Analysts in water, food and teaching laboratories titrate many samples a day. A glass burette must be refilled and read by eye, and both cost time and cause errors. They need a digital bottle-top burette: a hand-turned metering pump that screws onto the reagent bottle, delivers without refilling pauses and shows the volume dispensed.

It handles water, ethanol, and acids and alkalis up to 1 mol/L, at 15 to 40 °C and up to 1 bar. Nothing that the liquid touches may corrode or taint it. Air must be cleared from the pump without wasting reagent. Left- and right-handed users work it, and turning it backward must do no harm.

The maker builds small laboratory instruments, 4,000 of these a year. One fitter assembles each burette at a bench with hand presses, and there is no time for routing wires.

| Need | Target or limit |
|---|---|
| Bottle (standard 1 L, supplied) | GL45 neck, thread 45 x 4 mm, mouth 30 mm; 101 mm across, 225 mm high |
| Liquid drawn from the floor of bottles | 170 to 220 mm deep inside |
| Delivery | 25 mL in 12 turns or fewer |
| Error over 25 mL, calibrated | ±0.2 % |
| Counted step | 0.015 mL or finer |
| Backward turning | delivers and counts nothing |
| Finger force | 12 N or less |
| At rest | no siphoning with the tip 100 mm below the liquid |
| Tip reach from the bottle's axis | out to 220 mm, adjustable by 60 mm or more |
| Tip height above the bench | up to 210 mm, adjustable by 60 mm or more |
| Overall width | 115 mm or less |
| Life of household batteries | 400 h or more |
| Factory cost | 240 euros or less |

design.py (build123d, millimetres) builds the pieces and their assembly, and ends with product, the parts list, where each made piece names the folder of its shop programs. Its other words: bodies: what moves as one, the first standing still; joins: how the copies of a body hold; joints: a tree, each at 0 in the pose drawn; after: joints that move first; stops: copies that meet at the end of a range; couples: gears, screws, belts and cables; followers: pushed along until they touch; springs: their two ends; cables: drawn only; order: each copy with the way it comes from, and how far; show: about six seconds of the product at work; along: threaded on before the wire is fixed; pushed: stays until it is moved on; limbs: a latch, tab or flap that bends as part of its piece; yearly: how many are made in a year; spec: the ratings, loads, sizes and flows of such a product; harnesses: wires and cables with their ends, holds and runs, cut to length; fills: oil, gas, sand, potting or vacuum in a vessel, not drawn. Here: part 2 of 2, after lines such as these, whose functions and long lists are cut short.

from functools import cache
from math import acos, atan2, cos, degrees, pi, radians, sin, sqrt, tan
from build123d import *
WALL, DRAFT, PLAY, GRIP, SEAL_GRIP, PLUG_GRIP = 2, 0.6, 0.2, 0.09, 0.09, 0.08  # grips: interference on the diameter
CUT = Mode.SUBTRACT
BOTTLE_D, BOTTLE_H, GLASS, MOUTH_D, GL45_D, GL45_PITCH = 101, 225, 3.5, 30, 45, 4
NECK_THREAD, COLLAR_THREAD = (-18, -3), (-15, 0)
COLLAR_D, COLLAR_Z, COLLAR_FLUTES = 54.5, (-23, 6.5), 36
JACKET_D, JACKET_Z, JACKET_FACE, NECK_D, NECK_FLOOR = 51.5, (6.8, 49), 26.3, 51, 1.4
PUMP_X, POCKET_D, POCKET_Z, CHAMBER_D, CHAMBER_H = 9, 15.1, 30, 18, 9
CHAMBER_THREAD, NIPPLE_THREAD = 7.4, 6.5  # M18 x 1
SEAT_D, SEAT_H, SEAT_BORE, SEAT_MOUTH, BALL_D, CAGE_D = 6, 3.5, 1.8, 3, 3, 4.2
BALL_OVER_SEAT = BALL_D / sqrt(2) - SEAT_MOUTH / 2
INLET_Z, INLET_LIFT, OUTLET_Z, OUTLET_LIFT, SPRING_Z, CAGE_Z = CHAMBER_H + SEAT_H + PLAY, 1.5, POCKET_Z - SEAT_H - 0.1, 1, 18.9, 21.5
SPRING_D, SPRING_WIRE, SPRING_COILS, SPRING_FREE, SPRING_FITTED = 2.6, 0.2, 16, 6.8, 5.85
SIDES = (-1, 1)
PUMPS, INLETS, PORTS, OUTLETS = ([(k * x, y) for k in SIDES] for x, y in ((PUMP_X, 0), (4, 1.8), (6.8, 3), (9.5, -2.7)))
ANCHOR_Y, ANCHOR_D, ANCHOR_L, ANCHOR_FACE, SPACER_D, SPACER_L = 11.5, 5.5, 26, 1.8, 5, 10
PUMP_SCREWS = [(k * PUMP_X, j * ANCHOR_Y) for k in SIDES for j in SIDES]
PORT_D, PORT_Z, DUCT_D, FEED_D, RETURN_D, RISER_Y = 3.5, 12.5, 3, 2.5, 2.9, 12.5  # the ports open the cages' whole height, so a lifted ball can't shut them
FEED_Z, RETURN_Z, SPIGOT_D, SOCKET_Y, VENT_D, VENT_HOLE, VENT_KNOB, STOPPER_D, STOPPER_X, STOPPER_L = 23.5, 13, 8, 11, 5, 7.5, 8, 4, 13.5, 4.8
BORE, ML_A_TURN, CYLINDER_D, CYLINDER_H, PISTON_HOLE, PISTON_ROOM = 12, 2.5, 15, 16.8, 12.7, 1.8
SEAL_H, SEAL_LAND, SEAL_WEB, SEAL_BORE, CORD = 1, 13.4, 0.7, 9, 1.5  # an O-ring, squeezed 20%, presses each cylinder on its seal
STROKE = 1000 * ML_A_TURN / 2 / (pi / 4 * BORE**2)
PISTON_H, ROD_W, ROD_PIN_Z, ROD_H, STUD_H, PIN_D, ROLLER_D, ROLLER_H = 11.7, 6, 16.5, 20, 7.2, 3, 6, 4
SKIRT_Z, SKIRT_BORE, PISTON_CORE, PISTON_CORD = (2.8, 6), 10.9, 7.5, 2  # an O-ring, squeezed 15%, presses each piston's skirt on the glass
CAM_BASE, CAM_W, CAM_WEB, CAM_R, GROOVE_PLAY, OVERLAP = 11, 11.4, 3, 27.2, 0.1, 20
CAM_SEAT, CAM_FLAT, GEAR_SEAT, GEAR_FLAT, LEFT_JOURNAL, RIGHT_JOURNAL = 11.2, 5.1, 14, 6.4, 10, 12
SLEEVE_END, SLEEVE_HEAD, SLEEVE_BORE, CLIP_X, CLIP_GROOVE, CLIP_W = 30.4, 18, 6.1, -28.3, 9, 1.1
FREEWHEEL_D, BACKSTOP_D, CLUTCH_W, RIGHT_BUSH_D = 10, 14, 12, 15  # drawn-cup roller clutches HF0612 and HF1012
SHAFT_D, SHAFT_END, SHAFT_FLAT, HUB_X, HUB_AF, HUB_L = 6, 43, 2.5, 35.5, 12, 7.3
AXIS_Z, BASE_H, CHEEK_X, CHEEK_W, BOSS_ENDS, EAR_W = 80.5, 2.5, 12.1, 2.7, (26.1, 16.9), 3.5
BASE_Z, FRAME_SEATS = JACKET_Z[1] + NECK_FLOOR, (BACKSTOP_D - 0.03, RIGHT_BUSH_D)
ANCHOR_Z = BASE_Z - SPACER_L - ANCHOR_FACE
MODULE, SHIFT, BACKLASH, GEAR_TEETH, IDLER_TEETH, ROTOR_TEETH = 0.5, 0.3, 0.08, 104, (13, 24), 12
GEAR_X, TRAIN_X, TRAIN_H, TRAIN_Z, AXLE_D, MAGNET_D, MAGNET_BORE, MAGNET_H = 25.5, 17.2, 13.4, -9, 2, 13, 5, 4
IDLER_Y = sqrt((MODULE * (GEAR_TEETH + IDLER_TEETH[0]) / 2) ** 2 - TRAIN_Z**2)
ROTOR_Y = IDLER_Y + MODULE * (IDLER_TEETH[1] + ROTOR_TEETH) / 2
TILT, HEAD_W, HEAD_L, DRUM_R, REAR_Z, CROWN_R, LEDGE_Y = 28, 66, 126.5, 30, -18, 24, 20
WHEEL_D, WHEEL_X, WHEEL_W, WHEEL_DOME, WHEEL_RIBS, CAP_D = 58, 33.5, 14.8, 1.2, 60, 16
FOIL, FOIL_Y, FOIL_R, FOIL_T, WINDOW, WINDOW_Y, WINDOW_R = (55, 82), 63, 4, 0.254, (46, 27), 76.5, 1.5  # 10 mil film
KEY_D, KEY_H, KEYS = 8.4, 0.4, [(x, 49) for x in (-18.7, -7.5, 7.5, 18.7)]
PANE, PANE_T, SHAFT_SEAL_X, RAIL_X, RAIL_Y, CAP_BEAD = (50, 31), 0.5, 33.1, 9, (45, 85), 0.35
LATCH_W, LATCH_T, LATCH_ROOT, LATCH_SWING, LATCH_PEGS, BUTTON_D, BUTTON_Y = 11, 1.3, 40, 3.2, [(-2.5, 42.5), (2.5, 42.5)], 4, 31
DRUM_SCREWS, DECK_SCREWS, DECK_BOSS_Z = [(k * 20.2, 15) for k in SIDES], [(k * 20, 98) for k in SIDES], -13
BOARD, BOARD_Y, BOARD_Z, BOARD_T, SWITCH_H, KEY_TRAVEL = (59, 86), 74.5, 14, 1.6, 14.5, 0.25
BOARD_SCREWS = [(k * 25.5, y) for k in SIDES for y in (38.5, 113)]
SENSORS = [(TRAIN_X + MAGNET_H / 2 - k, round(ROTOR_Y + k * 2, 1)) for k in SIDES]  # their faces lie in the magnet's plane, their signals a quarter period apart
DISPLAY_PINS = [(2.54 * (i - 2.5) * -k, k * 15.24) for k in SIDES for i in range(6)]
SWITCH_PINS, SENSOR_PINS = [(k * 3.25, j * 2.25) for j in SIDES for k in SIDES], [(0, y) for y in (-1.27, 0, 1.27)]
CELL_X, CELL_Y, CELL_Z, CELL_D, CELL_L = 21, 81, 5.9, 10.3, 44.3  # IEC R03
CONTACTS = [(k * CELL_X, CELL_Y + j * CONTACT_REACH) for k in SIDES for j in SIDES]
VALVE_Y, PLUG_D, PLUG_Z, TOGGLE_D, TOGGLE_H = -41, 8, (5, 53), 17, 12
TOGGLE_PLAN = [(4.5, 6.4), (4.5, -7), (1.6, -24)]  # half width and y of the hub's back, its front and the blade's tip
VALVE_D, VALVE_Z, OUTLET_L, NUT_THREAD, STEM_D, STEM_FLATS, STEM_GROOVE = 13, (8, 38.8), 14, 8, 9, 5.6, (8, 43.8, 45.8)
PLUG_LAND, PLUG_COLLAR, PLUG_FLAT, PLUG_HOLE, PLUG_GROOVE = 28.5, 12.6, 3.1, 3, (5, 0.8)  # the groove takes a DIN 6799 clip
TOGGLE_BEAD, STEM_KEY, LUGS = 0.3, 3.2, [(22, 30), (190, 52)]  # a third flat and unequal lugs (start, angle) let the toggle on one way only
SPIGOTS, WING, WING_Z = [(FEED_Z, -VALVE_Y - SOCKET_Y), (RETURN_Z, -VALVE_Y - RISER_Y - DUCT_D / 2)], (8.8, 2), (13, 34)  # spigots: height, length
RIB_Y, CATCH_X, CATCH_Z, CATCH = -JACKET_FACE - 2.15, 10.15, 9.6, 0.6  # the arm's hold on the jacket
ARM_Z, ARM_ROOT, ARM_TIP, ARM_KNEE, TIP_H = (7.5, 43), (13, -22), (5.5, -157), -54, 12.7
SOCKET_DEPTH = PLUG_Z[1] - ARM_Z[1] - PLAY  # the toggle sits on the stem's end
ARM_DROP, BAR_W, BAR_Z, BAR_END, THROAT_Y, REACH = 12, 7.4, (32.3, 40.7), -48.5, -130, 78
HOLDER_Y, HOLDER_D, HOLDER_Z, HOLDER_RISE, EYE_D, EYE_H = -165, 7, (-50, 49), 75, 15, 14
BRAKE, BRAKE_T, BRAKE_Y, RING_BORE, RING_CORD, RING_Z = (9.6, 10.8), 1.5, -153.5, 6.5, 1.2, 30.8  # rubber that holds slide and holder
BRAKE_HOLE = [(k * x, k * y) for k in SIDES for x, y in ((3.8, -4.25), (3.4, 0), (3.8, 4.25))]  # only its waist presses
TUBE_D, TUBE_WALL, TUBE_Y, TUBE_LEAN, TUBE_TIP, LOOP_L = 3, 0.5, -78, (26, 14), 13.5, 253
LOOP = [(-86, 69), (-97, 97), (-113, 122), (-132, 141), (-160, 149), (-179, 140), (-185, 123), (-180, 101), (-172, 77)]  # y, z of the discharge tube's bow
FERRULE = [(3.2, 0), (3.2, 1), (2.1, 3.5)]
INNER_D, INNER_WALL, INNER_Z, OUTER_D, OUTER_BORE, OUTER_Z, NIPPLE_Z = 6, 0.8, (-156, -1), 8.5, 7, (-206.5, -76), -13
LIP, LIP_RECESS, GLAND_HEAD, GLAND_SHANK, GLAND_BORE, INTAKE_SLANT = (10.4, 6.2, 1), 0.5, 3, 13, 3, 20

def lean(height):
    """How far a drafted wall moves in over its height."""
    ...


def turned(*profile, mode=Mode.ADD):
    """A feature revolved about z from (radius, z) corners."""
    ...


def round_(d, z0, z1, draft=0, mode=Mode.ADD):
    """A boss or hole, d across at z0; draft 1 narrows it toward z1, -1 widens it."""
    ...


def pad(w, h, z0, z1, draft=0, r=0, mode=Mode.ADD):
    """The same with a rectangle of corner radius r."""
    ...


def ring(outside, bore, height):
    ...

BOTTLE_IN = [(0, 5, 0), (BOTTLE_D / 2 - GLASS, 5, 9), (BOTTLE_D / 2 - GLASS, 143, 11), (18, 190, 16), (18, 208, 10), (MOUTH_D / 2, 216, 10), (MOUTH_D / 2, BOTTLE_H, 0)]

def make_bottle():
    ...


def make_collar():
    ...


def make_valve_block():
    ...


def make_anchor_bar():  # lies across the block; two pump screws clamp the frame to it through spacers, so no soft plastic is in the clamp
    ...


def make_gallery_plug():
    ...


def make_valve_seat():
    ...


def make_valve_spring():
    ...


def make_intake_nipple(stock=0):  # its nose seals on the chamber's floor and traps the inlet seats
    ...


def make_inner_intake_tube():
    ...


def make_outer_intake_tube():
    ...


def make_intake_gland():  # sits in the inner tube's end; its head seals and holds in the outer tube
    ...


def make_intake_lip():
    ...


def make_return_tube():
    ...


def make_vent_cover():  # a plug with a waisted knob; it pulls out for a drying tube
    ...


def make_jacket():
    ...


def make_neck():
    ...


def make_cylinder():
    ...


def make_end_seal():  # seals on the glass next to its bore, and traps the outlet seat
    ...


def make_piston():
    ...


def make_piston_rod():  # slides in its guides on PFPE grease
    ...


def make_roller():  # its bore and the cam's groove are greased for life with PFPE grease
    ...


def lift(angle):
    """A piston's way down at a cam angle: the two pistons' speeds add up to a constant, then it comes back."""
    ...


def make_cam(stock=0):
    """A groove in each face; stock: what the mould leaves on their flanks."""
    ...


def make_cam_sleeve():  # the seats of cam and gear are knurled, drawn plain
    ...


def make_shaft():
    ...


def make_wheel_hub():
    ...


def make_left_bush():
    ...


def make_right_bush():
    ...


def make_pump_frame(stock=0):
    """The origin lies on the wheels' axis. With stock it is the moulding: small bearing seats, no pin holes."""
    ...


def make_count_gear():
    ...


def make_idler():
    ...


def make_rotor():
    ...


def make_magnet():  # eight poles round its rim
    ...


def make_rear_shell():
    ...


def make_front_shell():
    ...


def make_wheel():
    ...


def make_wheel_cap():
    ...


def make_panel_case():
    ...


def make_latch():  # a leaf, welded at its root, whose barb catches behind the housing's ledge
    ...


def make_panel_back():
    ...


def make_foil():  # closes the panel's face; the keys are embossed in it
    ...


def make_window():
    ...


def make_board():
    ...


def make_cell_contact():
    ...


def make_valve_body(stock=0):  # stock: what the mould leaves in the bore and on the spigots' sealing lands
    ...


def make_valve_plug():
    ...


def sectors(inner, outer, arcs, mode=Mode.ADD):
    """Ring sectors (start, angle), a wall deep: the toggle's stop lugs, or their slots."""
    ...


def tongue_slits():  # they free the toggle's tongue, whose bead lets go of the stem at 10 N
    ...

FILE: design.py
def make_toggle():
    depth, edge = SOCKET_DEPTH, STEM_GROOVE[2] - ARM_Z[1] - PLAY
    r, bead = STEM_D / 2, STEM_D / 2 - TOGGLE_BEAD
    with BuildPart() as toggle:
        with BuildSketch() as plan:
            Polygon(*TOGGLE_PLAN[::-1], *[(-x, y) for x, y in TOGGLE_PLAN], align=None)
            fillet(plan.vertices().group_by(Axis.Y)[0], 1.4)
            fillet(plan.vertices().group_by(Axis.Y)[-1], 3.5)
        extrude(amount=TOGGLE_H + 1, taper=DRAFT)
        with BuildSketch(Plane.YZ) as blade:
            Polygon((-26, 0), (8, 0), (8, TOGGLE_H), (-10, TOGGLE_H), (-17.5, 8.5), (-26, 6.5), align=None)
            fillet([v for v in blade.vertices() if -20 < v.X < 0], 8)
        extrude(amount=5, both=True, mode=Mode.INTERSECT)
        fillet([e for e in toggle.edges() if e.bounding_box().min.Z > 1], 0.9)
        round_(TOGGLE_D, 0, 1.4)
        with BuildPart(mode=CUT):  # socket, with a bead at its back for the stem's groove
            turned((0, 0), (r + 0.1, 0), (r, 0.7), (bead, edge - 0.7), (bead, edge - 0.2), (r - 0.06, edge - 0.05), (r - 0.06, depth), (0, depth))
            with Locations((0, r)):
                pad(STEM_FLATS, STEM_D, 0, depth, mode=Mode.INTERSECT)
            pad(STEM_FLATS + 0.05, 2 * STEM_KEY, depth, 0, -1)
        add(tongue_slits(), mode=CUT)
        for y, width, length, height in ((-7.5, 4.6, 5.4, 9.6), (-15.5, 2.4, 7.4, 6)):  # cored
            with Locations((0, y)):
                pad(width, length, 0, height, 1, mode=CUT)
        sectors(r + 0.5, TOGGLE_D / 2 - 0.5, LUGS)
    return toggle.part


def make_ferrule():
    with BuildPart() as ferrule:
        turned((TUBE_D / 2, 0), *FERRULE, (TUBE_D / 2, FERRULE[-1][1]))
    return ferrule.part


def make_tube_nut():  # its cone closes the ferrule on the tube
    with BuildPart() as nut:
        round_(12, -6, 5, 1)
        chamfer(nut.edges().sort_by(Axis.Z)[-1], 2)
        with PolarLocations(6.2, 18, 10):
            round_(1.2, -6, 5, -1, CUT)
        turned((0, -6), (NUT_THREAD / 2, -6), (NUT_THREAD / 2, FERRULE[1][1]), *FERRULE[1:], (1.66, 4.5), (1.66, 5), (0, 5), mode=CUT)
    return nut.part


def arm_form(inset=0):
    """The arm's wedge seen from above, or the room under its top."""
    with BuildPart() as form:
        for z in (ARM_Z[1] - inset, 0):
            with BuildSketch(Plane.XY.offset(z)):
                (root, y0), (tip, y1) = [(w - inset + lean(ARM_Z[1] - z), y) for w, y in (ARM_ROOT, ARM_TIP)]
                Polygon((root, y0), (-root, y0), (-tip, y1), (tip, y1), align=None)
        loft(ruled=True)
        if inset:
            with Locations((0, THROAT_Y - 20)):
                pad(40, 40, ARM_Z[1], BAR_Z[0] - 1.8, 1, mode=CUT)
    return form.part


def arm_tunnel():  # guides the slide
    with BuildPart() as tunnel:
        for y, more in ((0.2, 0), (-3, 0), (-50, 2 * lean(47))):
            with BuildSketch(Plane(Pos(0, THROAT_Y + y, sum(BAR_Z) / 2) * FORWARD)):
                Trapezoid(BAR_W + PLAY + more, BAR_Z[1] - BAR_Z[0] + PLAY + more, 90 - DRAFT, rotation=180)
        loft(ruled=True)
    return tunnel.part


def arm_clearing():
    """What lies under the arm's sloping edge and behind its root."""
    with BuildPart() as clearing:
        with BuildSketch(Plane.YZ):
            (low, top), root, tip = ARM_Z, -JACKET_FACE - 0.02, ARM_Z[1] - TIP_H
            Polygon((0, -1), (0, top), (root + lean(top - low), top), (root, low), (ARM_KNEE, low), (ARM_TIP[1], tip), (-200, tip), (-200, -1), align=None)
        extrude(amount=50, both=True)
    return clearing.part


def tube_eye():  # lets the tube lean forward through the arm's boss
    with BuildPart() as eye:
        with BuildSketch(Plane((0, TUBE_Y, ARM_Z[1] + 3))):
            SlotOverall(TUBE_D + 0.5, TUBE_D + 0.1, 90)
        with BuildSketch(Plane((0, TUBE_Y + 0.9, ARM_Z[1] - WALL))):
            SlotOverall(TUBE_D + 2.4, TUBE_D + PLAY, 90)
        loft(ruled=True)
    return eye.part


def brake_slot():
    with BuildPart() as slot:
        with Locations((0, BRAKE_Y)):
            pad(BRAKE[0], BRAKE_T + PLAY, (sum(BAR_Z) + BRAKE[1]) / 2, FEED_Z, -1)
    return slot.part


def make_arm():
    low, top = ARM_Z
    with BuildPart() as arm:
        add(arm_form())
        fillet([e for e in arm.edges().group_by(Axis.Z)[-1] if abs(e.center().X) > 1], 0.8)
        add(arm_form(WALL), mode=CUT)
        add(arm_tunnel(), mode=CUT)
        with Locations([(k * 10, RIB_Y + 1.5) for k in SIDES]):  # ribs behind the jacket's rails
            pad(4, 3, top - WALL, top - WALL - ARM_DROP, 1)
        with Locations([(k * (VALVE_D / 2 + 2.3), VALVE_Y - WING[1] / 2 - 0.9) for k in SIDES]):  # ribs before the valve's wings keep it in the block
            pad(4, 1.6, top - WALL, FEED_Z - 6, 1)
        with BuildSketch(Plane.XZ.offset(-RIB_Y - PLAY)):  # catches click under the jacket's lugs
            with Locations((CATCH_X, CATCH_Z)):
                Polygon((0, 0), (0, -0.5), (0.75, low - CATCH_Z), (1.5, low - CATCH_Z), (1.5, 0.9), align=None)
            mirror(about=Plane.YZ)
        extrude(amount=-3)
        add(arm_clearing(), mode=CUT)
        with Locations((0, TUBE_Y)):
            round_(6.6, top, top + 3, 1)
            fillet(arm.edges().sort_by(Axis.Z)[-1], 1.4)
        add(tube_eye(), mode=CUT)
        with Locations((0, VALVE_Y, top)):
            round_(STEM_D + 2 * PLAY, 0, -WALL, mode=CUT)
            sectors(STEM_D / 2, TOGGLE_D / 2 - 0.3, [(start - 90.3, angle + 90.6) for start, angle in LUGS], CUT)
        add(brake_slot(), mode=CUT)
    return arm.part


def make_slide_brake():  # a rubber washer, squeezed between the slide's flanks and the arm
    with BuildPart() as brake:
        pad(*BRAKE, 0, BRAKE_T, r=1)
        with BuildSketch() as hole:
            Polygon(*BRAKE_HOLE, align=None)
            fillet(hole.vertices(), 0.5)
        extrude(amount=BRAKE_T, mode=CUT)
    return brake.part


def ring_slot():  # takes the holder's O-ring from behind and squeezes its front half
    width = HOLDER_D + 1.6 * RING_CORD
    with BuildPart() as slot:
        with Locations((0, 75 - width / 2, RING_Z)):
            pad(width, 150, -0.75, 0.75, r=width / 2 - 0.01)
    return slot.part


def make_arm_slide():
    """The origin lies on the eye's axis."""
    shoulder, end, catch = ARM_TIP[1] - HOLDER_Y, BAR_END - HOLDER_Y, THROAT_Y + REACH - HOLDER_Y
    with BuildPart() as slide:
        round_(EYE_D, ARM_Z[1], ARM_Z[1] - EYE_H, 1.5)
        with Locations((0, shoulder - 2)):
            pad(2 * ARM_TIP[0], 4, ARM_Z[1], ARM_Z[1] - EYE_H, 1)
        with Locations((0, (end + shoulder - 1) / 2)):  # channel bar
            pad(BAR_W, end - shoulder + 1, *BAR_Z[::-1], 1)
        with Locations((0, shoulder + 60)):
            pad(TUBE_D + 0.8, 120, BAR_Z[0], BAR_Z[1] - WALL, 1, mode=CUT)
        with Locations((0, TUBE_Y - HOLDER_Y + 19.5)):  # forked round the tube
            pad(TUBE_D + 0.8, 40, *BAR_Z, 1, mode=CUT)
        with BuildSketch(Plane.XY.offset(BAR_Z[1])):  # barbs stop it at full reach
            Polygon((BAR_W / 2 - 1, catch), (BAR_W / 2 + 0.8, catch), (BAR_W / 2 + 0.8, catch + 0.8), (BAR_W / 2 - 1, end), align=None)
            mirror(about=Plane.YZ)
        extrude(amount=3, dir=(0, 0, -1))
        Hole((HOLDER_D + PLAY) / 2)
        round_(HOLDER_D + PLAY, RING_Z + 2, ARM_Z[1], -1, CUT)
        add(ring_slot(), mode=CUT)
    return slide.part


def make_tube_holder():
    length = HOLDER_Z[1] - HOLDER_Z[0]
    with BuildPart() as holder:
        round_(HOLDER_D, 0, length)
        fillet(holder.edges().filter_by(GeomType.CIRCLE), 1.7)
        with Locations(Pos(Z=length / 2) * FORWARD):  # open toward the bottle
            pad(TUBE_D + PLAY, length - 10, TUBE_D / 2 + 0.1, -HOLDER_D, -1, mode=CUT)
        Hole((TUBE_D - PLAY) / 2)  # its ends squeeze the tube
    return holder.part


# Bought parts

def screw(d, length, head_d, head_h):
    with BuildPart() as part:
        round_(head_d, 0, head_h)
        fillet(part.edges().sort_by(Axis.Z)[-1], head_h / 3)
        round_(d, -length, 0)
    return part.part


def o_ring(bore, cord):
    return Torus((bore + cord) / 2, cord / 2)


def leaded(w, h, z0, z1, pins, lead_d):
    """A component on its leads; the origin lies on the board."""
    with BuildPart() as part:
        pad(w, h, z0, z1)
        with Locations(pins):
            round_(lead_d, -BOARD_T - 1, z0 + 1)
    return part.part


FORWARD, ACROSS, FLIP, SLOPE = Rot(X=90), Plane.YZ.location, Rot(Y=180), Rot(X=90 - TILT)  # z toward the user, to the right, reversed, out of the panel
RIM = Pos(Z=BOTTLE_H)
AXLE, HEAD, VALVE = RIM * Pos(Z=AXIS_Z) * ACROSS, RIM * Pos(Z=AXIS_Z) * SLOPE, RIM * Pos(Y=VALVE_Y)
ENDS, SPOUT = [AXLE * FLIP, AXLE], VALVE * Pos(0, -OUTLET_L, FEED_Z) * FORWARD
ROLLER_Z = [AXIS_Z - CAM_BASE - lift(90 - 90 * k) for k in SIDES]
BOARD_TOP = HEAD * Pos(Z=BOARD_Z + BOARD_T)
IDLER, ROTOR = (HEAD * Pos(TRAIN_X, y, TRAIN_Z) * ACROSS for y in (IDLER_Y, ROTOR_Y))

if __name__ == "__main__":
    seat, spring, seal, cylinder, piston, rod, roller = (f() for f in (make_valve_seat, make_valve_spring, make_end_seal, make_cylinder, make_piston, make_piston_rod, make_roller))
    wheel, cap, contact, ball = make_wheel(), make_wheel_cap(), make_cell_contact(), Sphere(BALL_D / 2)
    switch = leaded(6, 6, 0, 3.5, SWITCH_PINS, 0.7) - Pos(Z=1.5 - KEY_TRAVEL) * ring(3.6, 0, 3)
    mesh = degrees(atan2(TRAIN_Z, IDLER_Y))
    idler_turn = mesh + 180 + (180 + (mesh + 90 - TILT) * GEAR_TEETH) / IDLER_TEETH[0]
    rotor_turn = 180 + (180 - idler_turn * IDLER_TEETH[1]) / ROTOR_TEETH
    assembly = Compound(children=[
        make_bottle(),  # Bottle-1
        RIM * make_collar(),  # Collar-1
        RIM * make_valve_block(),  # Valve block-1
        RIM * Pos(STOPPER_X, OUTLETS[0][1], FEED_Z) * ACROSS * make_gallery_plug(),  # Gallery plug-1
        *[RIM * Pos(0, k * ANCHOR_Y, ANCHOR_Z) * make_anchor_bar() for k in SIDES],  # Anchor bar
        *[RIM * Pos(*p, BASE_Z - SPACER_L) * ring(SPACER_D, 3.2, SPACER_L) for p in PUMP_SCREWS],  # Spacer
        *[RIM * Pos(*p, INLET_Z) * seat for p in INLETS],  # Valve seat
        *[RIM * Pos(*p, OUTLET_Z) * FLIP * seat for p in OUTLETS],  # Valve seat
        *[RIM * Pos(*p, INLET_Z + BALL_OVER_SEAT) * ball for p in INLETS],  # Valve ball
        *[RIM * Pos(*p, OUTLET_Z - BALL_OVER_SEAT) * ball for p in OUTLETS],  # Valve ball
        *[RIM * Pos(*p, SPRING_Z) * spring for p in OUTLETS],  # Valve spring
        RIM * make_intake_nipple(),  # Intake nipple-1
        RIM * Pos(Z=INNER_Z[0]) * make_inner_intake_tube(),  # Inner intake tube-1
        RIM * Pos(Z=INNER_Z[0]) * make_intake_gland(),  # Intake gland-1
        RIM * Pos(Z=OUTER_Z[0]) * make_outer_intake_tube(),  # Outer intake tube-1
        RIM * Pos(Z=OUTER_Z[1]) * make_intake_lip(),  # Intake lip-1
        RIM * Pos(Y=-RISER_Y) * Rot(Z=90) * make_return_tube(),  # Return tube-1
        RIM * Pos(0, JACKET_D / 2, FEED_Z) * FORWARD * FLIP * make_vent_cover(),  # Vent cover-1
        RIM * make_jacket(),  # Jacket-1
        RIM * Pos(Z=JACKET_Z[1]) * make_neck(),  # Neck-1
        *[RIM * Pos(*p, POCKET_Z) * seal for p in PUMPS],  # End seal
        *[RIM * Pos(*p, (POCKET_Z + SEAL_H + CYLINDER_H + JACKET_Z[1]) / 2) * o_ring(BORE, CORD) for p in PUMPS],  # Cylinder ring
        *[RIM * Pos(*p, POCKET_Z + SEAL_H) * cylinder for p in PUMPS],  # Cylinder
        *[RIM * Pos(*p, z - ROD_PIN_Z - PISTON_H) * piston for p, z in zip(PUMPS, ROLLER_Z)],  # Piston
        *[RIM * Pos(*p, z - ROD_PIN_Z - PISTON_H + SKIRT_Z[0] + PISTON_CORD / 2) * o_ring(PISTON_CORE, PISTON_CORD) for p, z in zip(PUMPS, ROLLER_Z)],  # Piston ring
        *[RIM * Pos(*p, z - ROD_PIN_Z) * rod for p, z in zip(PUMPS, ROLLER_Z)],  # Piston rod
        *[end * Pos(0, z - AXIS_Z, PUMP_X + ROD_W / 2 - 10.1) * ring(PIN_D, 0, 10) for end, z in zip(ENDS, ROLLER_Z)],  # Roller pin
        *[end * Pos(0, z - AXIS_Z, CAM_WEB / 2 + 0.3) * roller for end, z in zip(ENDS, ROLLER_Z)],  # Roller
        RIM * Pos(Z=AXIS_Z) * make_pump_frame(),  # Pump frame-1
        *[RIM * Pos(*p, BASE_Z + BASE_H) * screw(3, 16, 5.5, 3) for p in PUMP_SCREWS],  # Pump screw
        AXLE * make_cam(),  # Cam-1
        AXLE * make_cam_sleeve(),  # Cam sleeve-1
        AXLE * Pos(Z=CLIP_X) * ring(18.5, CLIP_GROOVE, CLIP_W),  # Sleeve clip-1
        ENDS[0] * Pos(Z=BOSS_ENDS[0]) * make_left_bush(),  # Left bush-1
        ENDS[1] * Pos(Z=BOSS_ENDS[1]) * make_right_bush(),  # Right bush-1
        ENDS[0] * Pos(Z=CHEEK_X) * ring(BACKSTOP_D, BACKSTOP_D - 1.5, CLUTCH_W),  # Backstop cup-1
        ENDS[0] * Pos(Z=CHEEK_X) * ring(BACKSTOP_D - 1.6, LEFT_JOURNAL - 0.02, CLUTCH_W),  # Backstop rollers-1
        AXLE * Pos(Z=SLEEVE_END - CLUTCH_W) * ring(FREEWHEEL_D, FREEWHEEL_D - 1.5, CLUTCH_W),  # Freewheel cup-1
        AXLE * Pos(Z=SLEEVE_END - CLUTCH_W) * ring(FREEWHEEL_D - 1.6, SHAFT_D - 0.02, CLUTCH_W),  # Freewheel rollers-1
        AXLE * make_shaft(),  # Shaft-1
        *[end * Pos(Z=SHAFT_SEAL_X) * o_ring(SHAFT_D, CORD) for end in ENDS],  # Shaft seal
        AXLE * Pos(Z=GEAR_X) * make_count_gear(),  # Count gear-1
        *[axle * Pos(Z=CHEEK_X + 0.1 - TRAIN_X) * ring(AXLE_D, 0, 18) for axle in (IDLER, ROTOR)],  # Gear pin
        IDLER * Rot(Z=idler_turn) * make_idler(),  # Idler-1
        ROTOR * Rot(Z=rotor_turn) * make_rotor(),  # Rotor-1
        ROTOR * make_magnet(),  # Magnet-1
        HEAD * make_rear_shell(),  # Rear shell-1
        HEAD * make_front_shell(),  # Front shell-1
        *[HEAD * Pos(*p, z - WALL) * FLIP * screw(2.9, 13, 5.5, 2.4) for places, z in ((DRUM_SCREWS, -EAR_W / 2), (DECK_SCREWS, DECK_BOSS_Z)) for p in places],  # Shell screw
        *[end * Pos(Z=HUB_X + 0.1) * make_wheel_hub() for end in ENDS],  # Wheel hub
        *[end * Pos(Z=WHEEL_X) * wheel for end in ENDS],  # Wheel
        *[end * Pos(Z=SHAFT_END + WALL) * screw(3, 8, 5.6, 2.4) for end in ENDS],  # Wheel screw
        *[end * Pos(Z=SHAFT_END + WALL) * cap for end in ENDS],  # Wheel cap
        HEAD * make_panel_case(),  # Panel case-1
        HEAD * Pos(Z=DRUM_R - WALL) * make_latch(),  # Latch-1
        HEAD * make_panel_back(),  # Panel back-1
        HEAD * Pos(0, FOIL_Y, DRUM_R - FOIL_T) * make_foil(),  # Foil-1
        HEAD * Pos(0, WINDOW_Y, DRUM_R - FOIL_T - PANE_T) * make_window(),  # Window-1
        HEAD * Pos(Z=BOARD_Z) * make_board(),  # Board-1
        BOARD_TOP * Pos(Y=WINDOW_Y) * leaded(50, 32, 9.3, 12.1, DISPLAY_PINS, 0.5),  # Display-1
        *[BOARD_TOP * Pos(*p) * switch for p in KEYS],  # Switch
        *[BOARD_TOP * Pos(*p, 1.5) * ring(3.5, 0, SWITCH_H - 1.5) for p in KEYS],  # Switch plunger
        *[HEAD * Pos(*p, BOARD_Z) * FLIP * leaded(1.5, 4, 8.5, 11.5, SENSOR_PINS, 0.4) for p in SENSORS],  # Sensor
        *[HEAD * Pos(x, y, BOARD_Z) * Rot(Z=90 if y < CELL_Y else -90) * contact for x, y in CONTACTS],  # Cell contact
        *[HEAD * Pos(k * CELL_X, CELL_Y + k * CELL_L / 2, CELL_Z) * Rot(X=90 * k) * (ring(CELL_D, 0, CELL_L - 1.2) + ring(3.7, 0, CELL_L)) for k in SIDES],  # Cell
        *[HEAD * Pos(*p, BOARD_Z - WALL) * FLIP * screw(2.2, 9.5, 4.2, 1.8) for p in BOARD_SCREWS],  # Panel screw
        VALVE * make_valve_body(),  # Valve body-1
        VALVE * Rot(Z=180) * make_valve_plug(),  # Valve plug-1
        VALVE * Pos(Z=VALVE_Z[0] - PLUG_GROOVE[1]) * ring(11, PLUG_GROOVE[0], 0.7),  # Plug clip-1
        VALVE * Pos(Z=ARM_Z[1] + PLAY) * make_toggle(),  # Toggle-1
        SPOUT * make_ferrule(),  # Ferrule-1
        SPOUT * make_tube_nut(),  # Tube nut-1
        RIM * make_arm(),  # Arm-1
        RIM * Pos(0, BRAKE_Y + BRAKE_T / 2, sum(BAR_Z) / 2) * FORWARD * make_slide_brake(),  # Slide brake-1
        RIM * Pos(Y=HOLDER_Y) * make_arm_slide(),  # Arm slide-1
        RIM * Pos(0, HOLDER_Y, RING_Z) * o_ring(RING_BORE, RING_CORD),  # Holder ring-1
        RIM * Pos(0, HOLDER_Y, HOLDER_Z[0]) * make_tube_holder(),  # Tube holder-1
    ])

WHITE, BLUE, CLEAR, STEEL, GLASS_33, POM = "#e4e5e3 plastic", "#0d56b0 plastic", "clear", "stainless steel", "borosilicate glass 3.3", "acetal (POM)"
MADE = [("PP", WHITE, "Collar, Jacket, Neck, Vent cover, Rear shell, Front shell, Arm, Tube holder"), ("ABS", "#ebe9e3 plastic", "Panel case, Panel back, Latch"),
        ("PP", BLUE, "Wheel, Wheel cap, Toggle"), (GLASS_33, CLEAR, "Bottle, Cylinder"),
        ("PTFE", "white plastic", "Valve block, Gallery plug, End seal, Piston, Valve plug"), ("ETFE", "white plastic", "Valve seat, Intake nipple, Intake gland, Ferrule"),
        ("FEP", CLEAR, "Inner intake tube, Outer intake tube, Intake lip, Return tube"), ("PFA", "white plastic", "Valve body"), ("PVDF", "white plastic", "Tube nut"),
        ("PPS-GF40", "black plastic", "Pump frame"), (POM, "white plastic", "Cam, Left bush, Right bush, Idler"),
        ("PA6-GF30", "black plastic", "Count gear"), ("PA6", "black plastic", "Rotor"), ("PP-GF30", WHITE, "Arm slide"), ("rubber FKM", "black rubber", "Slide brake"),
        ("stainless steel 440C", STEEL, "Shaft, Cam sleeve"), ("stainless steel 303", STEEL, "Piston rod, Roller, Wheel hub, Anchor bar"), ("tantalum", STEEL, "Valve spring"),
        ("ceramic ferrite magnet", "dark grey plastic", "Magnet"), ("PET", "#cdd0d4 plastic", "Foil"), ("PET", CLEAR, "Window"),
        ("FR4", "green plastic", "Board"), ("stainless spring steel 301", "nickel", "Cell contact")]
BOUGHT = {"Pump screw": "ISO4762 M3x16", "Wheel screw": "ISO7045 M3x8", "Shell screw": "TAPPING 2.9x13", "Panel screw": "TAPPING 2.2x9.5", "Roller pin": "ISO2338 3x10",
          "Gear pin": "ISO2338 2x18", "Sleeve clip": "DIN6799 9", "Plug clip": "DIN6799 5", "Cell": "CELL AAA",
          "Shaft seal": "ORING 6x1.5", "Cylinder ring": "ORING 12x1.5", "Piston ring": "ORING 7.5x2", "Holder ring": "ORING 6.5x1.2"}
UNITS = [("precision glass ball 3 mm", GLASS_33, CLEAR, "Valve ball"), ("roller clutch HF0612", "steel", "steel", "Freewheel cup, Freewheel rollers"),
         ("roller clutch HF1012-R, knurled cup", "steel", "steel", "Backstop cup, Backstop rollers"), ("reflective LCD 50 x 32, 4 digits, 1/4 duty, 3 V", "glass", "#93a5a0 plastic", "Display"),
         ("tactile switch 6 x 6 x 14.5, 1.6 N", "plastic", "black plastic", "Switch, Switch plunger"), ("magnetic latch sensor TMR1208, 0.5 mT, TO-92S, 3 V", "plastic", "black plastic", "Sensor"),
         ("spacer sleeve for M3, 5 x 3.2 x 10", STEEL, STEEL, "Spacer")]


def copies(names, count=1):
    return [f"{name}-{i + 1}" for name in names.split(", ") for i in range(count)]


def at(place, *point):
    return [round(v, 3) for v in (place * Pos(*point)).position]


def thread(male, d, pitch, start, end):
    return {"male": male, "d": d, "pitch": pitch, "from": start, "to": end}


def joint(name, kind, on, moves, place, axis, **more):
    return {"name": name, "type": kind, "on": on, "moves": moves, "at": place, "axis": axis, **more}


def put(names, way=None, travel=30, count=1, **more):
    return {"put": [names] if names[0] == "@" or names[-1].isdigit() else copies(names, count), **({"from": way, "travel": travel} if way else {}), **more}


def group(name, *steps):
    return {"group": name, "steps": steps}


def act(name, joint_, grip, place, hold, by, *curve):
    """curve: joint value against the hand's force (N) or torque (N mm)."""
    return {"act": name, "joint": joint_, "from": curve[0][0], "to": curve[-1][0], "grip": f"{grip}-1", "at": place, "hold": f"{hold}-1", "by": by, "curve": curve, "source": "worked"}


pieces = {name: {"folder": name.lower().replace(" ", "_"), "material": material, "finish": finish} for material, finish, names in MADE for name in names.split(", ")}
pieces |= {name: {"bought": size} for name, size in BOUGHT.items()}
pieces |= {name: {"bought": unit, "material": material, "finish": finish} for unit, material, finish, names in UNITS for name in names.split(", ")}
for name in ("Shaft seal", "Cylinder ring", "Piston ring", "Holder ring"):
    pieces[name]["material"] = "rubber FKM"
for name in ("Pump screw", "Wheel screw", "Shell screw", "Panel screw", "Roller pin", "Gear pin", "Sleeve clip", "Plug clip"):
    pieces[name]["material"] = STEEL
pieces["Plug clip"]["finish"] = "blackened steel"
pieces["Cell contact"]["flexible"] = pieces["Foil"]["flexible"] = True
THREADS = {"Bottle": [thread(True, GL45_D, GL45_PITCH, *([0, 0, BOTTLE_H + z] for z in NECK_THREAD))],
           "Collar": [thread(False, GL45_D, GL45_PITCH, *([0, 0, z] for z in COLLAR_THREAD))],
           "Valve block": [thread(False, CHAMBER_D, 1, [0, 0, 0], [0, 0, CHAMBER_THREAD])],
           "Anchor bar": [thread(False, 3, 0.5, [*p, ANCHOR_FACE], [*p, -ANCHOR_D / 2]) for p in PUMPS],
           "Intake nipple": [thread(True, CHAMBER_D, 1, [0, 0, 0], [0, 0, NIPPLE_THREAD])],
           "Piston rod": [thread(True, 3, 0.5, [0, 0, -1.1], [0, 0, -STUD_H])],
           "Piston": [thread(False, 3, 0.5, [0, 0, PISTON_H], [0, 0, PISTON_H - STUD_H - 1])],
           "Valve body": [thread(True, NUT_THREAD, 1, [0, 7 - OUTLET_L, FEED_Z], [0, -OUTLET_L, FEED_Z])],
           "Tube nut": [thread(False, NUT_THREAD, 1, [0, 0, -6], [0, 0, 0])]}
for name, threads in THREADS.items():
    pieces[name]["threads"] = threads

UP, DOWN, LEFT, RIGHT, FRONT, BACK = [0, 0, 1], [0, 0, -1], [-1, 0, 0], [1, 0, 0], [0, -1, 0], [0, 1, 0]
FACE, BEHIND, UPHILL = at(SLOPE, 0, 0, 1), at(SLOPE, 0, 0, -1), at(SLOPE, 0, 1, 0)
PAIR = [(1, "left"), (2, "right")]
KEY_NAMES = list(enumerate(["start key", "pause key", "up key", "down key"], 1))
COLLAR_TURN = 360 * (NECK_THREAD[1] - COLLAR_THREAD[0]) / GL45_PITCH
# The bottle's floor ends the intake's range; on a taller bottle it draws out to 286 under the rim, where lip meets gland
INTAKE_RANGE = [round(BOTTLE_IN[0][1] - BOTTLE_H - OUTER_Z[0] + OUTER_D / 2 * tan(radians(INTAKE_SLANT)), 1), NIPPLE_Z - OUTER_Z[1] - LIP[2]]
BALLS_LIFTED = {f"{side} {valve}": way for _, side in PAIR for valve, way in (("inlet", INLET_LIFT / 2), ("outlet", OUTLET_LIFT))}
SHAFT_SEALS, PISTON_LIPS = [[f"Shaft seal-{i}", "Shaft-1"] for i, _ in PAIR], [[f"Piston-{i}", f"Cylinder-{i}"] for i, _ in PAIR]
WHEEL_RIM, INTAKE_MOUTH = at(ENDS[0], 0, WHEEL_D / 2, WHEEL_X + WHEEL_W / 2), at(RIM, 0, 0, OUTER_Z[0] + 4)

product = {
    "name": "Digital bottle-top burette",
    "yearly": 4000,
    "pieces": pieces,
    "bodies": {
        "bottle": ["Bottle-1"],
        "collar": ["Collar-1"],
        "head": copies("Valve block, Gallery plug, Intake nipple, Inner intake tube, Intake gland, Return tube, Vent cover, Jacket, Neck, Pump frame, Left bush, Right bush, Backstop cup")
        + copies("Rear shell, Front shell, Valve body, Ferrule, Tube nut, Arm, Slide brake") + copies("Valve spring, End seal, Cylinder, Cylinder ring, Shaft seal, Gear pin, Anchor bar", 2)
        + copies("Valve seat, Spacer, Pump screw, Shell screw", 4),
        "cam": copies("Cam, Cam sleeve, Sleeve clip, Count gear, Backstop rollers, Freewheel cup"),
        "wheels": copies("Shaft, Freewheel rollers") + copies("Wheel hub, Wheel, Wheel screw, Wheel cap", 2),
        **{f"{side} piston": [f"Piston-{i}", f"Piston ring-{i}", f"Piston rod-{i}", f"Roller pin-{i}"] for i, side in PAIR},
        **{f"{side} roller": [f"Roller-{i}"] for i, side in PAIR},
        **{f"{side} inlet": [f"Valve ball-{i}"] for i, side in PAIR},
        **{f"{side} outlet": [f"Valve ball-{i + 2}"] for i, side in PAIR},
        "idler": ["Idler-1"],
        "rotor": copies("Rotor, Magnet"),
        "panel": copies("Panel case, Latch, Panel back, Foil, Window, Board, Display") + copies("Sensor, Cell", 2) + copies("Switch, Cell contact, Panel screw", 4),
        **{name: [f"Switch plunger-{i}"] for i, name in KEY_NAMES},
        "toggle": copies("Valve plug, Plug clip, Toggle"),
        "slide": copies("Arm slide, Holder ring"),
        "holder": ["Tube holder-1"],
        "intake": copies("Outer intake tube, Intake lip")},
    "joins": [
        *[[c, "Valve block-1", "press"] for c in copies("Gallery plug, Return tube, Vent cover, Valve body") + copies("Valve seat", 4)],
        *[[c, "Pump frame-1", "press"] for c in copies("Left bush, Right bush, Backstop cup")],
        *[[c, "Pump frame-1", "glue"] for c in copies("Gear pin", 2)],
        *[[c, "Cam sleeve-1", "press"] for c in copies("Cam, Count gear, Freewheel cup")],
        *[[f"{a}-{i}", f"{b}-{i}", how] for a, b, how in (("Roller pin", "Piston rod", "press"), ("Wheel cap", "Wheel", "snap")) for i, _ in PAIR],
        *[[f"Wheel screw-{i}", "Shaft-1", "glue"] for i, _ in PAIR],  # thread locker
        ["Inner intake tube-1", "Intake nipple-1", "press"], ["Intake gland-1", "Inner intake tube-1", "press"],
        ["Backstop rollers-1", "Cam sleeve-1", "press"], ["Freewheel rollers-1", "Shaft-1", "press"],  # they wedge one way and roll the other
        ["Arm slide-1", "Arm-1", "snap"], ["Arm-1", "Jacket-1", "snap"], ["Toggle-1", "Valve plug-1", "snap"],
        ["Intake lip-1", "Outer intake tube-1", "weld"], ["Latch-1", "Panel case-1", "weld"],
        ["Magnet-1", "Rotor-1", "glue"], ["Foil-1", "Panel case-1", "glue"], ["Window-1", "Foil-1", "glue"],
        *[[c, "Board-1", "solder"] for c in ["Display-1"] + copies("Sensor", 2) + copies("Switch, Cell contact", 4)]],

    "joints": [
        joint("collar", "screw", "bottle", "collar", at(RIM), UP, pitch=GL45_PITCH, range=[0, COLLAR_TURN], comes_out=True),
        joint("swivel", "hinge", "collar", "head", at(RIM, 0, 0, 5), UP, holds_by=["Collar-1", "Valve block-1"]),
        joint("dose", "hinge", "head", "cam", at(AXLE), RIGHT, holds_by=["Backstop cup-1", "Backstop rollers-1"]),
        joint("freewheel", "hinge", "cam", "wheels", at(AXLE), RIGHT, holds_by=["Freewheel cup-1", "Freewheel rollers-1"]),
        *[j for (_, side), pump, inlet, outlet, z in zip(PAIR, PUMPS, INLETS, OUTLETS, ROLLER_Z) for j in (
            joint(f"{side} piston", "slide", "head", f"{side} piston", at(RIM, *pump, z - ROD_PIN_Z), UP, range=[AXIS_Z - CAM_BASE - z - way for way in (STROKE + GROOVE_PLAY, 0)]),
            joint(f"{side} roller", "hinge", f"{side} piston", f"{side} roller", at(RIM, 0.4 * pump[0], 0, z), RIGHT),
            # The balls lie loose in their cages, and the flow sets their lift
            joint(f"{side} inlet", "slide", "head", f"{side} inlet", at(RIM, *inlet, INLET_Z + BALL_OVER_SEAT), UP, range=[0, INLET_LIFT], holds_by="load"),
            joint(f"{side} outlet", "slide", "head", f"{side} outlet", at(RIM, *outlet, OUTLET_Z - BALL_OVER_SEAT), DOWN, range=[0, OUTLET_LIFT], holds_by="load"))],
        joint("idler", "hinge", "head", "idler", at(IDLER, 0, 0, 6), RIGHT),
        joint("rotor", "hinge", "head", "rotor", at(ROTOR, 0, 0, 6), RIGHT),
        # The latch holds the panel at 0; the hand holds it only once it is released
        joint("panel", "slide", "head", "panel", at(HEAD, 0, 65, 2), UPHILL, range=[0, 55], comes_out=True, after={"latch": LATCH_SWING}, holds_by="hand"),
        *[joint(name, "slide", "panel", name, at(BOARD_TOP, *KEYS[i - 1], 3), BEHIND, range=[0, KEY_TRAVEL]) for i, name in KEY_NAMES],
        joint("toggle", "hinge", "head", "toggle", at(VALVE, 0, 0, FEED_Z), DOWN, range=[0, 90], holds_by=["Valve plug-1", "Valve body-1"]),
        joint("reach", "slide", "head", "slide", at(RIM, 0, THROAT_Y, sum(BAR_Z) / 2), FRONT, range=[0, REACH], holds_by=["Slide brake-1", "Arm slide-1"]),
        joint("holder", "slide", "slide", "holder", at(RIM, 0, HOLDER_Y, 36), UP, range=[0, HOLDER_RISE], comes_out=True, holds_by=["Holder ring-1", "Tube holder-1"]),
        joint("intake", "slide", "head", "intake", at(RIM, 0, 0, -100), UP, range=INTAKE_RANGE, holds_by=["Intake gland-1", "Outer intake tube-1"])],
    "stops": [{"joint": name, "at": value, "between": copies(pair)} for name, value, pair in (
        ("panel", 0, "Panel case, Front shell"), ("toggle", 0, "Toggle, Arm"), ("toggle", 90, "Toggle, Arm"), ("reach", 0, "Arm slide, Arm"), ("reach", REACH, "Arm slide, Arm"),
        ("intake", INTAKE_RANGE[0], "Outer intake tube, Bottle"), ("intake", INTAKE_RANGE[1], "Intake lip, Intake nipple"))],
    "couples": [{"follows": "idler", "drive": "dose", "ratio": -GEAR_TEETH / IDLER_TEETH[0], "between": ["Idler-1", "Count gear-1"]},
                {"follows": "rotor", "drive": "idler", "ratio": -IDLER_TEETH[1] / ROTOR_TEETH, "between": ["Rotor-1", "Idler-1"]}],
    "followers": [{"joint": f"{side} piston", "between": [f"Roller-{i}", "Cam-1"], "pushed": True} for i, side in PAIR],
    "springs": [{"copy": f"Valve spring-{i}", "from": ["head", at(RIM, *p, SPRING_Z)], "to": [f"{side} outlet", at(RIM, *p, SPRING_Z + SPRING_FITTED)]}
                for (i, side), p in zip(PAIR, OUTLETS)],
    "limbs": [{"name": "latch", "of": "Latch-1", "box": [[-LATCH_W, 0, -3], [LATCH_W, LATCH_ROOT, WALL]],
               "at": at(HEAD, 0, LATCH_ROOT, DRUM_R - WALL - LATCH_T / 2), "axis": RIGHT, "range": [0, LATCH_SWING]}],
    "harnesses": [{  # a liquid tube, which runs on through nut and ferrule to the valve's face
        "name": "Discharge tube", "after": "Tube nut-1",  # the nut is tightened in the open, before the arm covers it
        "ends": {"valve": {"on": "Ferrule-1", "drawn": "Tube nut-1", "by": "fitting", "at": at(SPOUT, 0, 0, 5), "out": FRONT, "fitted_in_place": True},
                 "tip": {"body": "holder", "by": "open", "at": at(RIM, 0, HOLDER_Y, HOLDER_Z[0] - TUBE_TIP), "out": UP}},
        "holds": {"boss": {"by": "Arm-1", "after": "Arm-1", "at": at(RIM, 0, TUBE_Y + 0.4, ARM_Z[1] + 2), "along": at(Rot(X=TUBE_LEAN[0]), 0, 0, 1)},
                  "top": {"by": "Tube holder-1", "after": "Tube holder-1", "at": at(RIM, 0, HOLDER_Y, HOLDER_Z[1] - 0.5), "along": at(Rot(X=TUBE_LEAN[1]), 0, 0, -1)},
                  "nubs": {"by": "Tube holder-1", "after": "Tube holder-1", "at": at(RIM, 0, HOLDER_Y, HOLDER_Z[0] + 2.5), "along": DOWN}},
        "runs": [["valve", 31.5, "boss", LOOP_L, *[at(RIM, 0, *p) for p in LOOP], "top", HOLDER_Z[1] - HOLDER_Z[0] - 3, "nubs", TUBE_TIP + 2.5, "tip"]],
        "cables": [{"kind": "clear FEP hose 3x2", "d": TUBE_D, "from": "valve", "to": "tip"}]}],
    "order": [
        put("Bottle"),
        group("burette",
              put("Valve block"), put("Gallery plug", RIGHT),
              put("Valve ball", DOWN, count=2), put("Valve seat", DOWN, count=2), put("Intake nipple", DOWN),
              put("Valve spring", UP, count=2), *[put(f"{name}-{i}", UP) for name in ("Valve ball", "Valve seat") for i in (3, 4)],
              put("End seal", UP, count=2), put("Cylinder", UP, count=2), put("Collar", UP, 75),
              put("Anchor bar", RIGHT, 40, 2), put("Spacer", UP, count=4), put("Jacket", UP, 50), put("Cylinder ring", UP, count=2), put("Neck", UP),
              group("pump",
                    put("Pump frame"), put("Backstop cup, Backstop rollers", LEFT), put("Left bush", LEFT), put("Right bush", RIGHT), put("Gear pin", RIGHT, count=2),
                    group("cam set", put("Cam"), *[step for (i, side), way, inward in zip(PAIR, (LEFT, RIGHT), (RIGHT, LEFT)) for step in (
                        group(f"{side} rod", put(f"Piston rod-{i}"), put(f"Roller pin-{i}", inward), put(f"Roller-{i}", inward)), put(f"@{side} rod", way))]),
                    put("@cam set", UP, 90),
                    group("sleeve", put("Cam sleeve"), put("Freewheel cup, Freewheel rollers", RIGHT)), put("@sleeve", RIGHT, 70), put("Sleeve clip", UP),
                    *[step for i, side in PAIR for step in (group(f"{side} piston", put(f"Piston-{i}"), put(f"Piston ring-{i}", UP)), put(f"@{side} piston", DOWN))],
                    group("encoder", put("Rotor"), put("Magnet", LEFT)), put("@encoder", RIGHT), put("Idler", RIGHT), put("Count gear", RIGHT),
                    put("Shaft", RIGHT, 90), put("Shaft seal-1", LEFT), put("Shaft seal-2", RIGHT), put("Rear shell", BEHIND, 60)),
              put("@pump", UP, 50), put("Pump screw", UP, 80, 4),
              put("Front shell", path=[at(SLOPE, 0, 1.05, 1.55), at(SLOPE, 0, 0, 60)]), put("Shell screw", BEHIND, 45, 4),
              *[put(f"{name}-{i}", way) for name in ("Wheel hub", "Wheel", "Wheel screw", "Wheel cap") for i, way in ((1, LEFT), (2, RIGHT))],
              put("Vent cover", BACK), put("Return tube", DOWN),
              group("telescope", put("Inner intake tube"), put("Intake gland", DOWN), group("outer tube", put("Outer intake tube"), put("Intake lip", UP)), put("@outer tube", UP, 210)),
              put("@telescope", DOWN),
              put("Valve body", FRONT), put("Valve plug", UP, 40), put("Plug clip", FRONT),
              put("Ferrule", FRONT), put("Tube nut", FRONT),
              put("Arm", path=[[0, 0, ARM_DROP + 0.5], [0, -8, 0], [0, 0, 40]]), put("Slide brake", DOWN),
              group("slide", put("Arm slide"), put("Holder ring", BACK)), put("@slide", FRONT, 120), put("Tube holder", DOWN, 120), put("Toggle", UP, 15),
              group("panel",
                    put("Board"), put("Display", FACE), put("Switch, Switch plunger", FACE, count=4),
                    put("Sensor", BEHIND, count=2), put("Cell contact", BEHIND, count=4),
                    group("case", put("Panel case"), put("Latch", BEHIND, 40), put("Window", FACE), put("Foil", FACE)), put("@case", FACE, 40),
                    put("Panel back", BEHIND, 40), put("Panel screw", BEHIND, count=4), put("Cell", BEHIND, count=2)),
              put("@panel", UPHILL, 120)),
        put("@burette", UP, 220)],
    "show": [{"move": {"toggle": 90}, "seconds": 0.6}, {"move": {"dose": 360}, "seconds": 1.2, "steady": True}, {"move": {"toggle": 0}, "seconds": 0.6},
             {"move": {"reach": 45, "holder": 25}, "seconds": 1}, {"move": {"dose": 1080}, "seconds": 2.4, "steady": True}, {"move": {"reach": 0, "holder": 0}, "seconds": 0.8}],
    "fills": [{"in": "Bottle-1", "of": "water", "litres": 0.9}],
    "spec": {
        "size": [101, None, 425], "volts": 3, "run_hours": 500, "range_c": [15, 40], "bar": 1,
        "mates": [["Collar-1", "GL45 cap"], ["Bottle-1", "GL45 neck"]],
        "wetted": copies("Bottle, Outer intake tube, Intake lip, Intake gland, Inner intake tube, Intake nipple, Valve block, Gallery plug, Valve body, Valve plug, Ferrule, Return tube")
        + copies("Valve spring, Cylinder, Piston, End seal", 2) + copies("Valve seat, Valve ball", 4),
        "meets": ["water", "ethanol", "HCl 1 mol/L", "NaOH 1 mol/L"],
        "work": [{"drive": "dose", "by": "hand", "out": "left piston", "travel": round(STROKE, 2), "newtons": 12}],
        "loads": [{"joint": "dose", "newton_metres": 0.3}, {"in": "Cylinder-1", "bar": 1}],
        "flows": [{"of": "water", "bar": 1, "in": INTAKE_MOUTH, "out": out, "open": BALLS_LIFTED | {"toggle": turn}, "shut": BALLS_LIFTED | {"toggle": 90 - turn}}
                  for out, turn in ((at(SPOUT, 0, 0, -1), 0), (at(RIM, 0, -RISER_Y, -5), 90))],
        "acts": [
            act("set the intake's length", "intake", "Outer intake tube", at(RIM, OUTER_D / 2, 0, OUTER_Z[1] - 20), "Inner intake tube", [copies("Intake gland, Outer intake tube")],
                (0, 9), (2, 7), (40, 7)),
            act("screw cap", "collar", "Collar", at(RIM, COLLAR_D / 2, 0, -10), "Bottle", [copies("Valve block, Bottle"), copies("Collar, Valve block")],
                (COLLAR_TURN, 30), (30, 40), (0, 1500)),
            act("swivel the head", "swivel", "Jacket", at(RIM, JACKET_D / 2, 0, 28), "Bottle", [copies("Collar, Valve block"), copies("Valve block, Bottle")], (0, 450), (5, 350), (90, 350)),
            act("pull the arm out", "reach", "Arm slide", at(RIM, EYE_D / 2, HOLDER_Y, 36), "Arm", [copies("Slide brake, Arm slide")], (0, 12), (2, 10), (REACH, 10)),
            act("raise the tube holder", "holder", "Tube holder", at(RIM, HOLDER_D / 2, HOLDER_Y, -40), "Arm slide", [copies("Holder ring, Tube holder")], (0, 7), (2, 5), (60, 5)),
            act("turn the toggle to purge", "toggle", "Toggle", at(VALVE, 3.4, -15, ARM_Z[1] + 5), "Jacket", [copies("Valve plug, Valve body")], (0, 200), (5, 170), (90, 170)),
            act("key press", "start key", "Switch plunger", at(BOARD_TOP, *KEYS[0], SWITCH_H), "Rear shell", ["the switch's dome", "the foil's embossed key"], (0, 0.5), (0.15, 3), (0.2, 2.5), (KEY_TRAVEL, 4)),
            act("dose", "dose", "Wheel", WHEEL_RIM, "Bottle", [*PISTON_LIPS, *SHAFT_SEALS, "back pressure"], (0, 200), (10, 150), (360, 150)),
            act("turn the wheels back", "freewheel", "Wheel", WHEEL_RIM, "Bottle", SHAFT_SEALS, (0, 30), (-10, 20), (-360, 20)),
            act("press the panel's latch", "latch", "Latch", at(HEAD, 0, BUTTON_Y, DRUM_R - FOIL_T), "Rear shell", ["Latch-1", "the foil over its button"], (0, 0), (LATCH_SWING / 2, 4), (LATCH_SWING, 12)),
            act("slide the panel off", "panel", "Panel case", at(HEAD, HEAD_W / 2, 80, 15), "Jacket", [copies("Panel back, Front shell")], (0, 0.9), (55, 0.8))]},
}
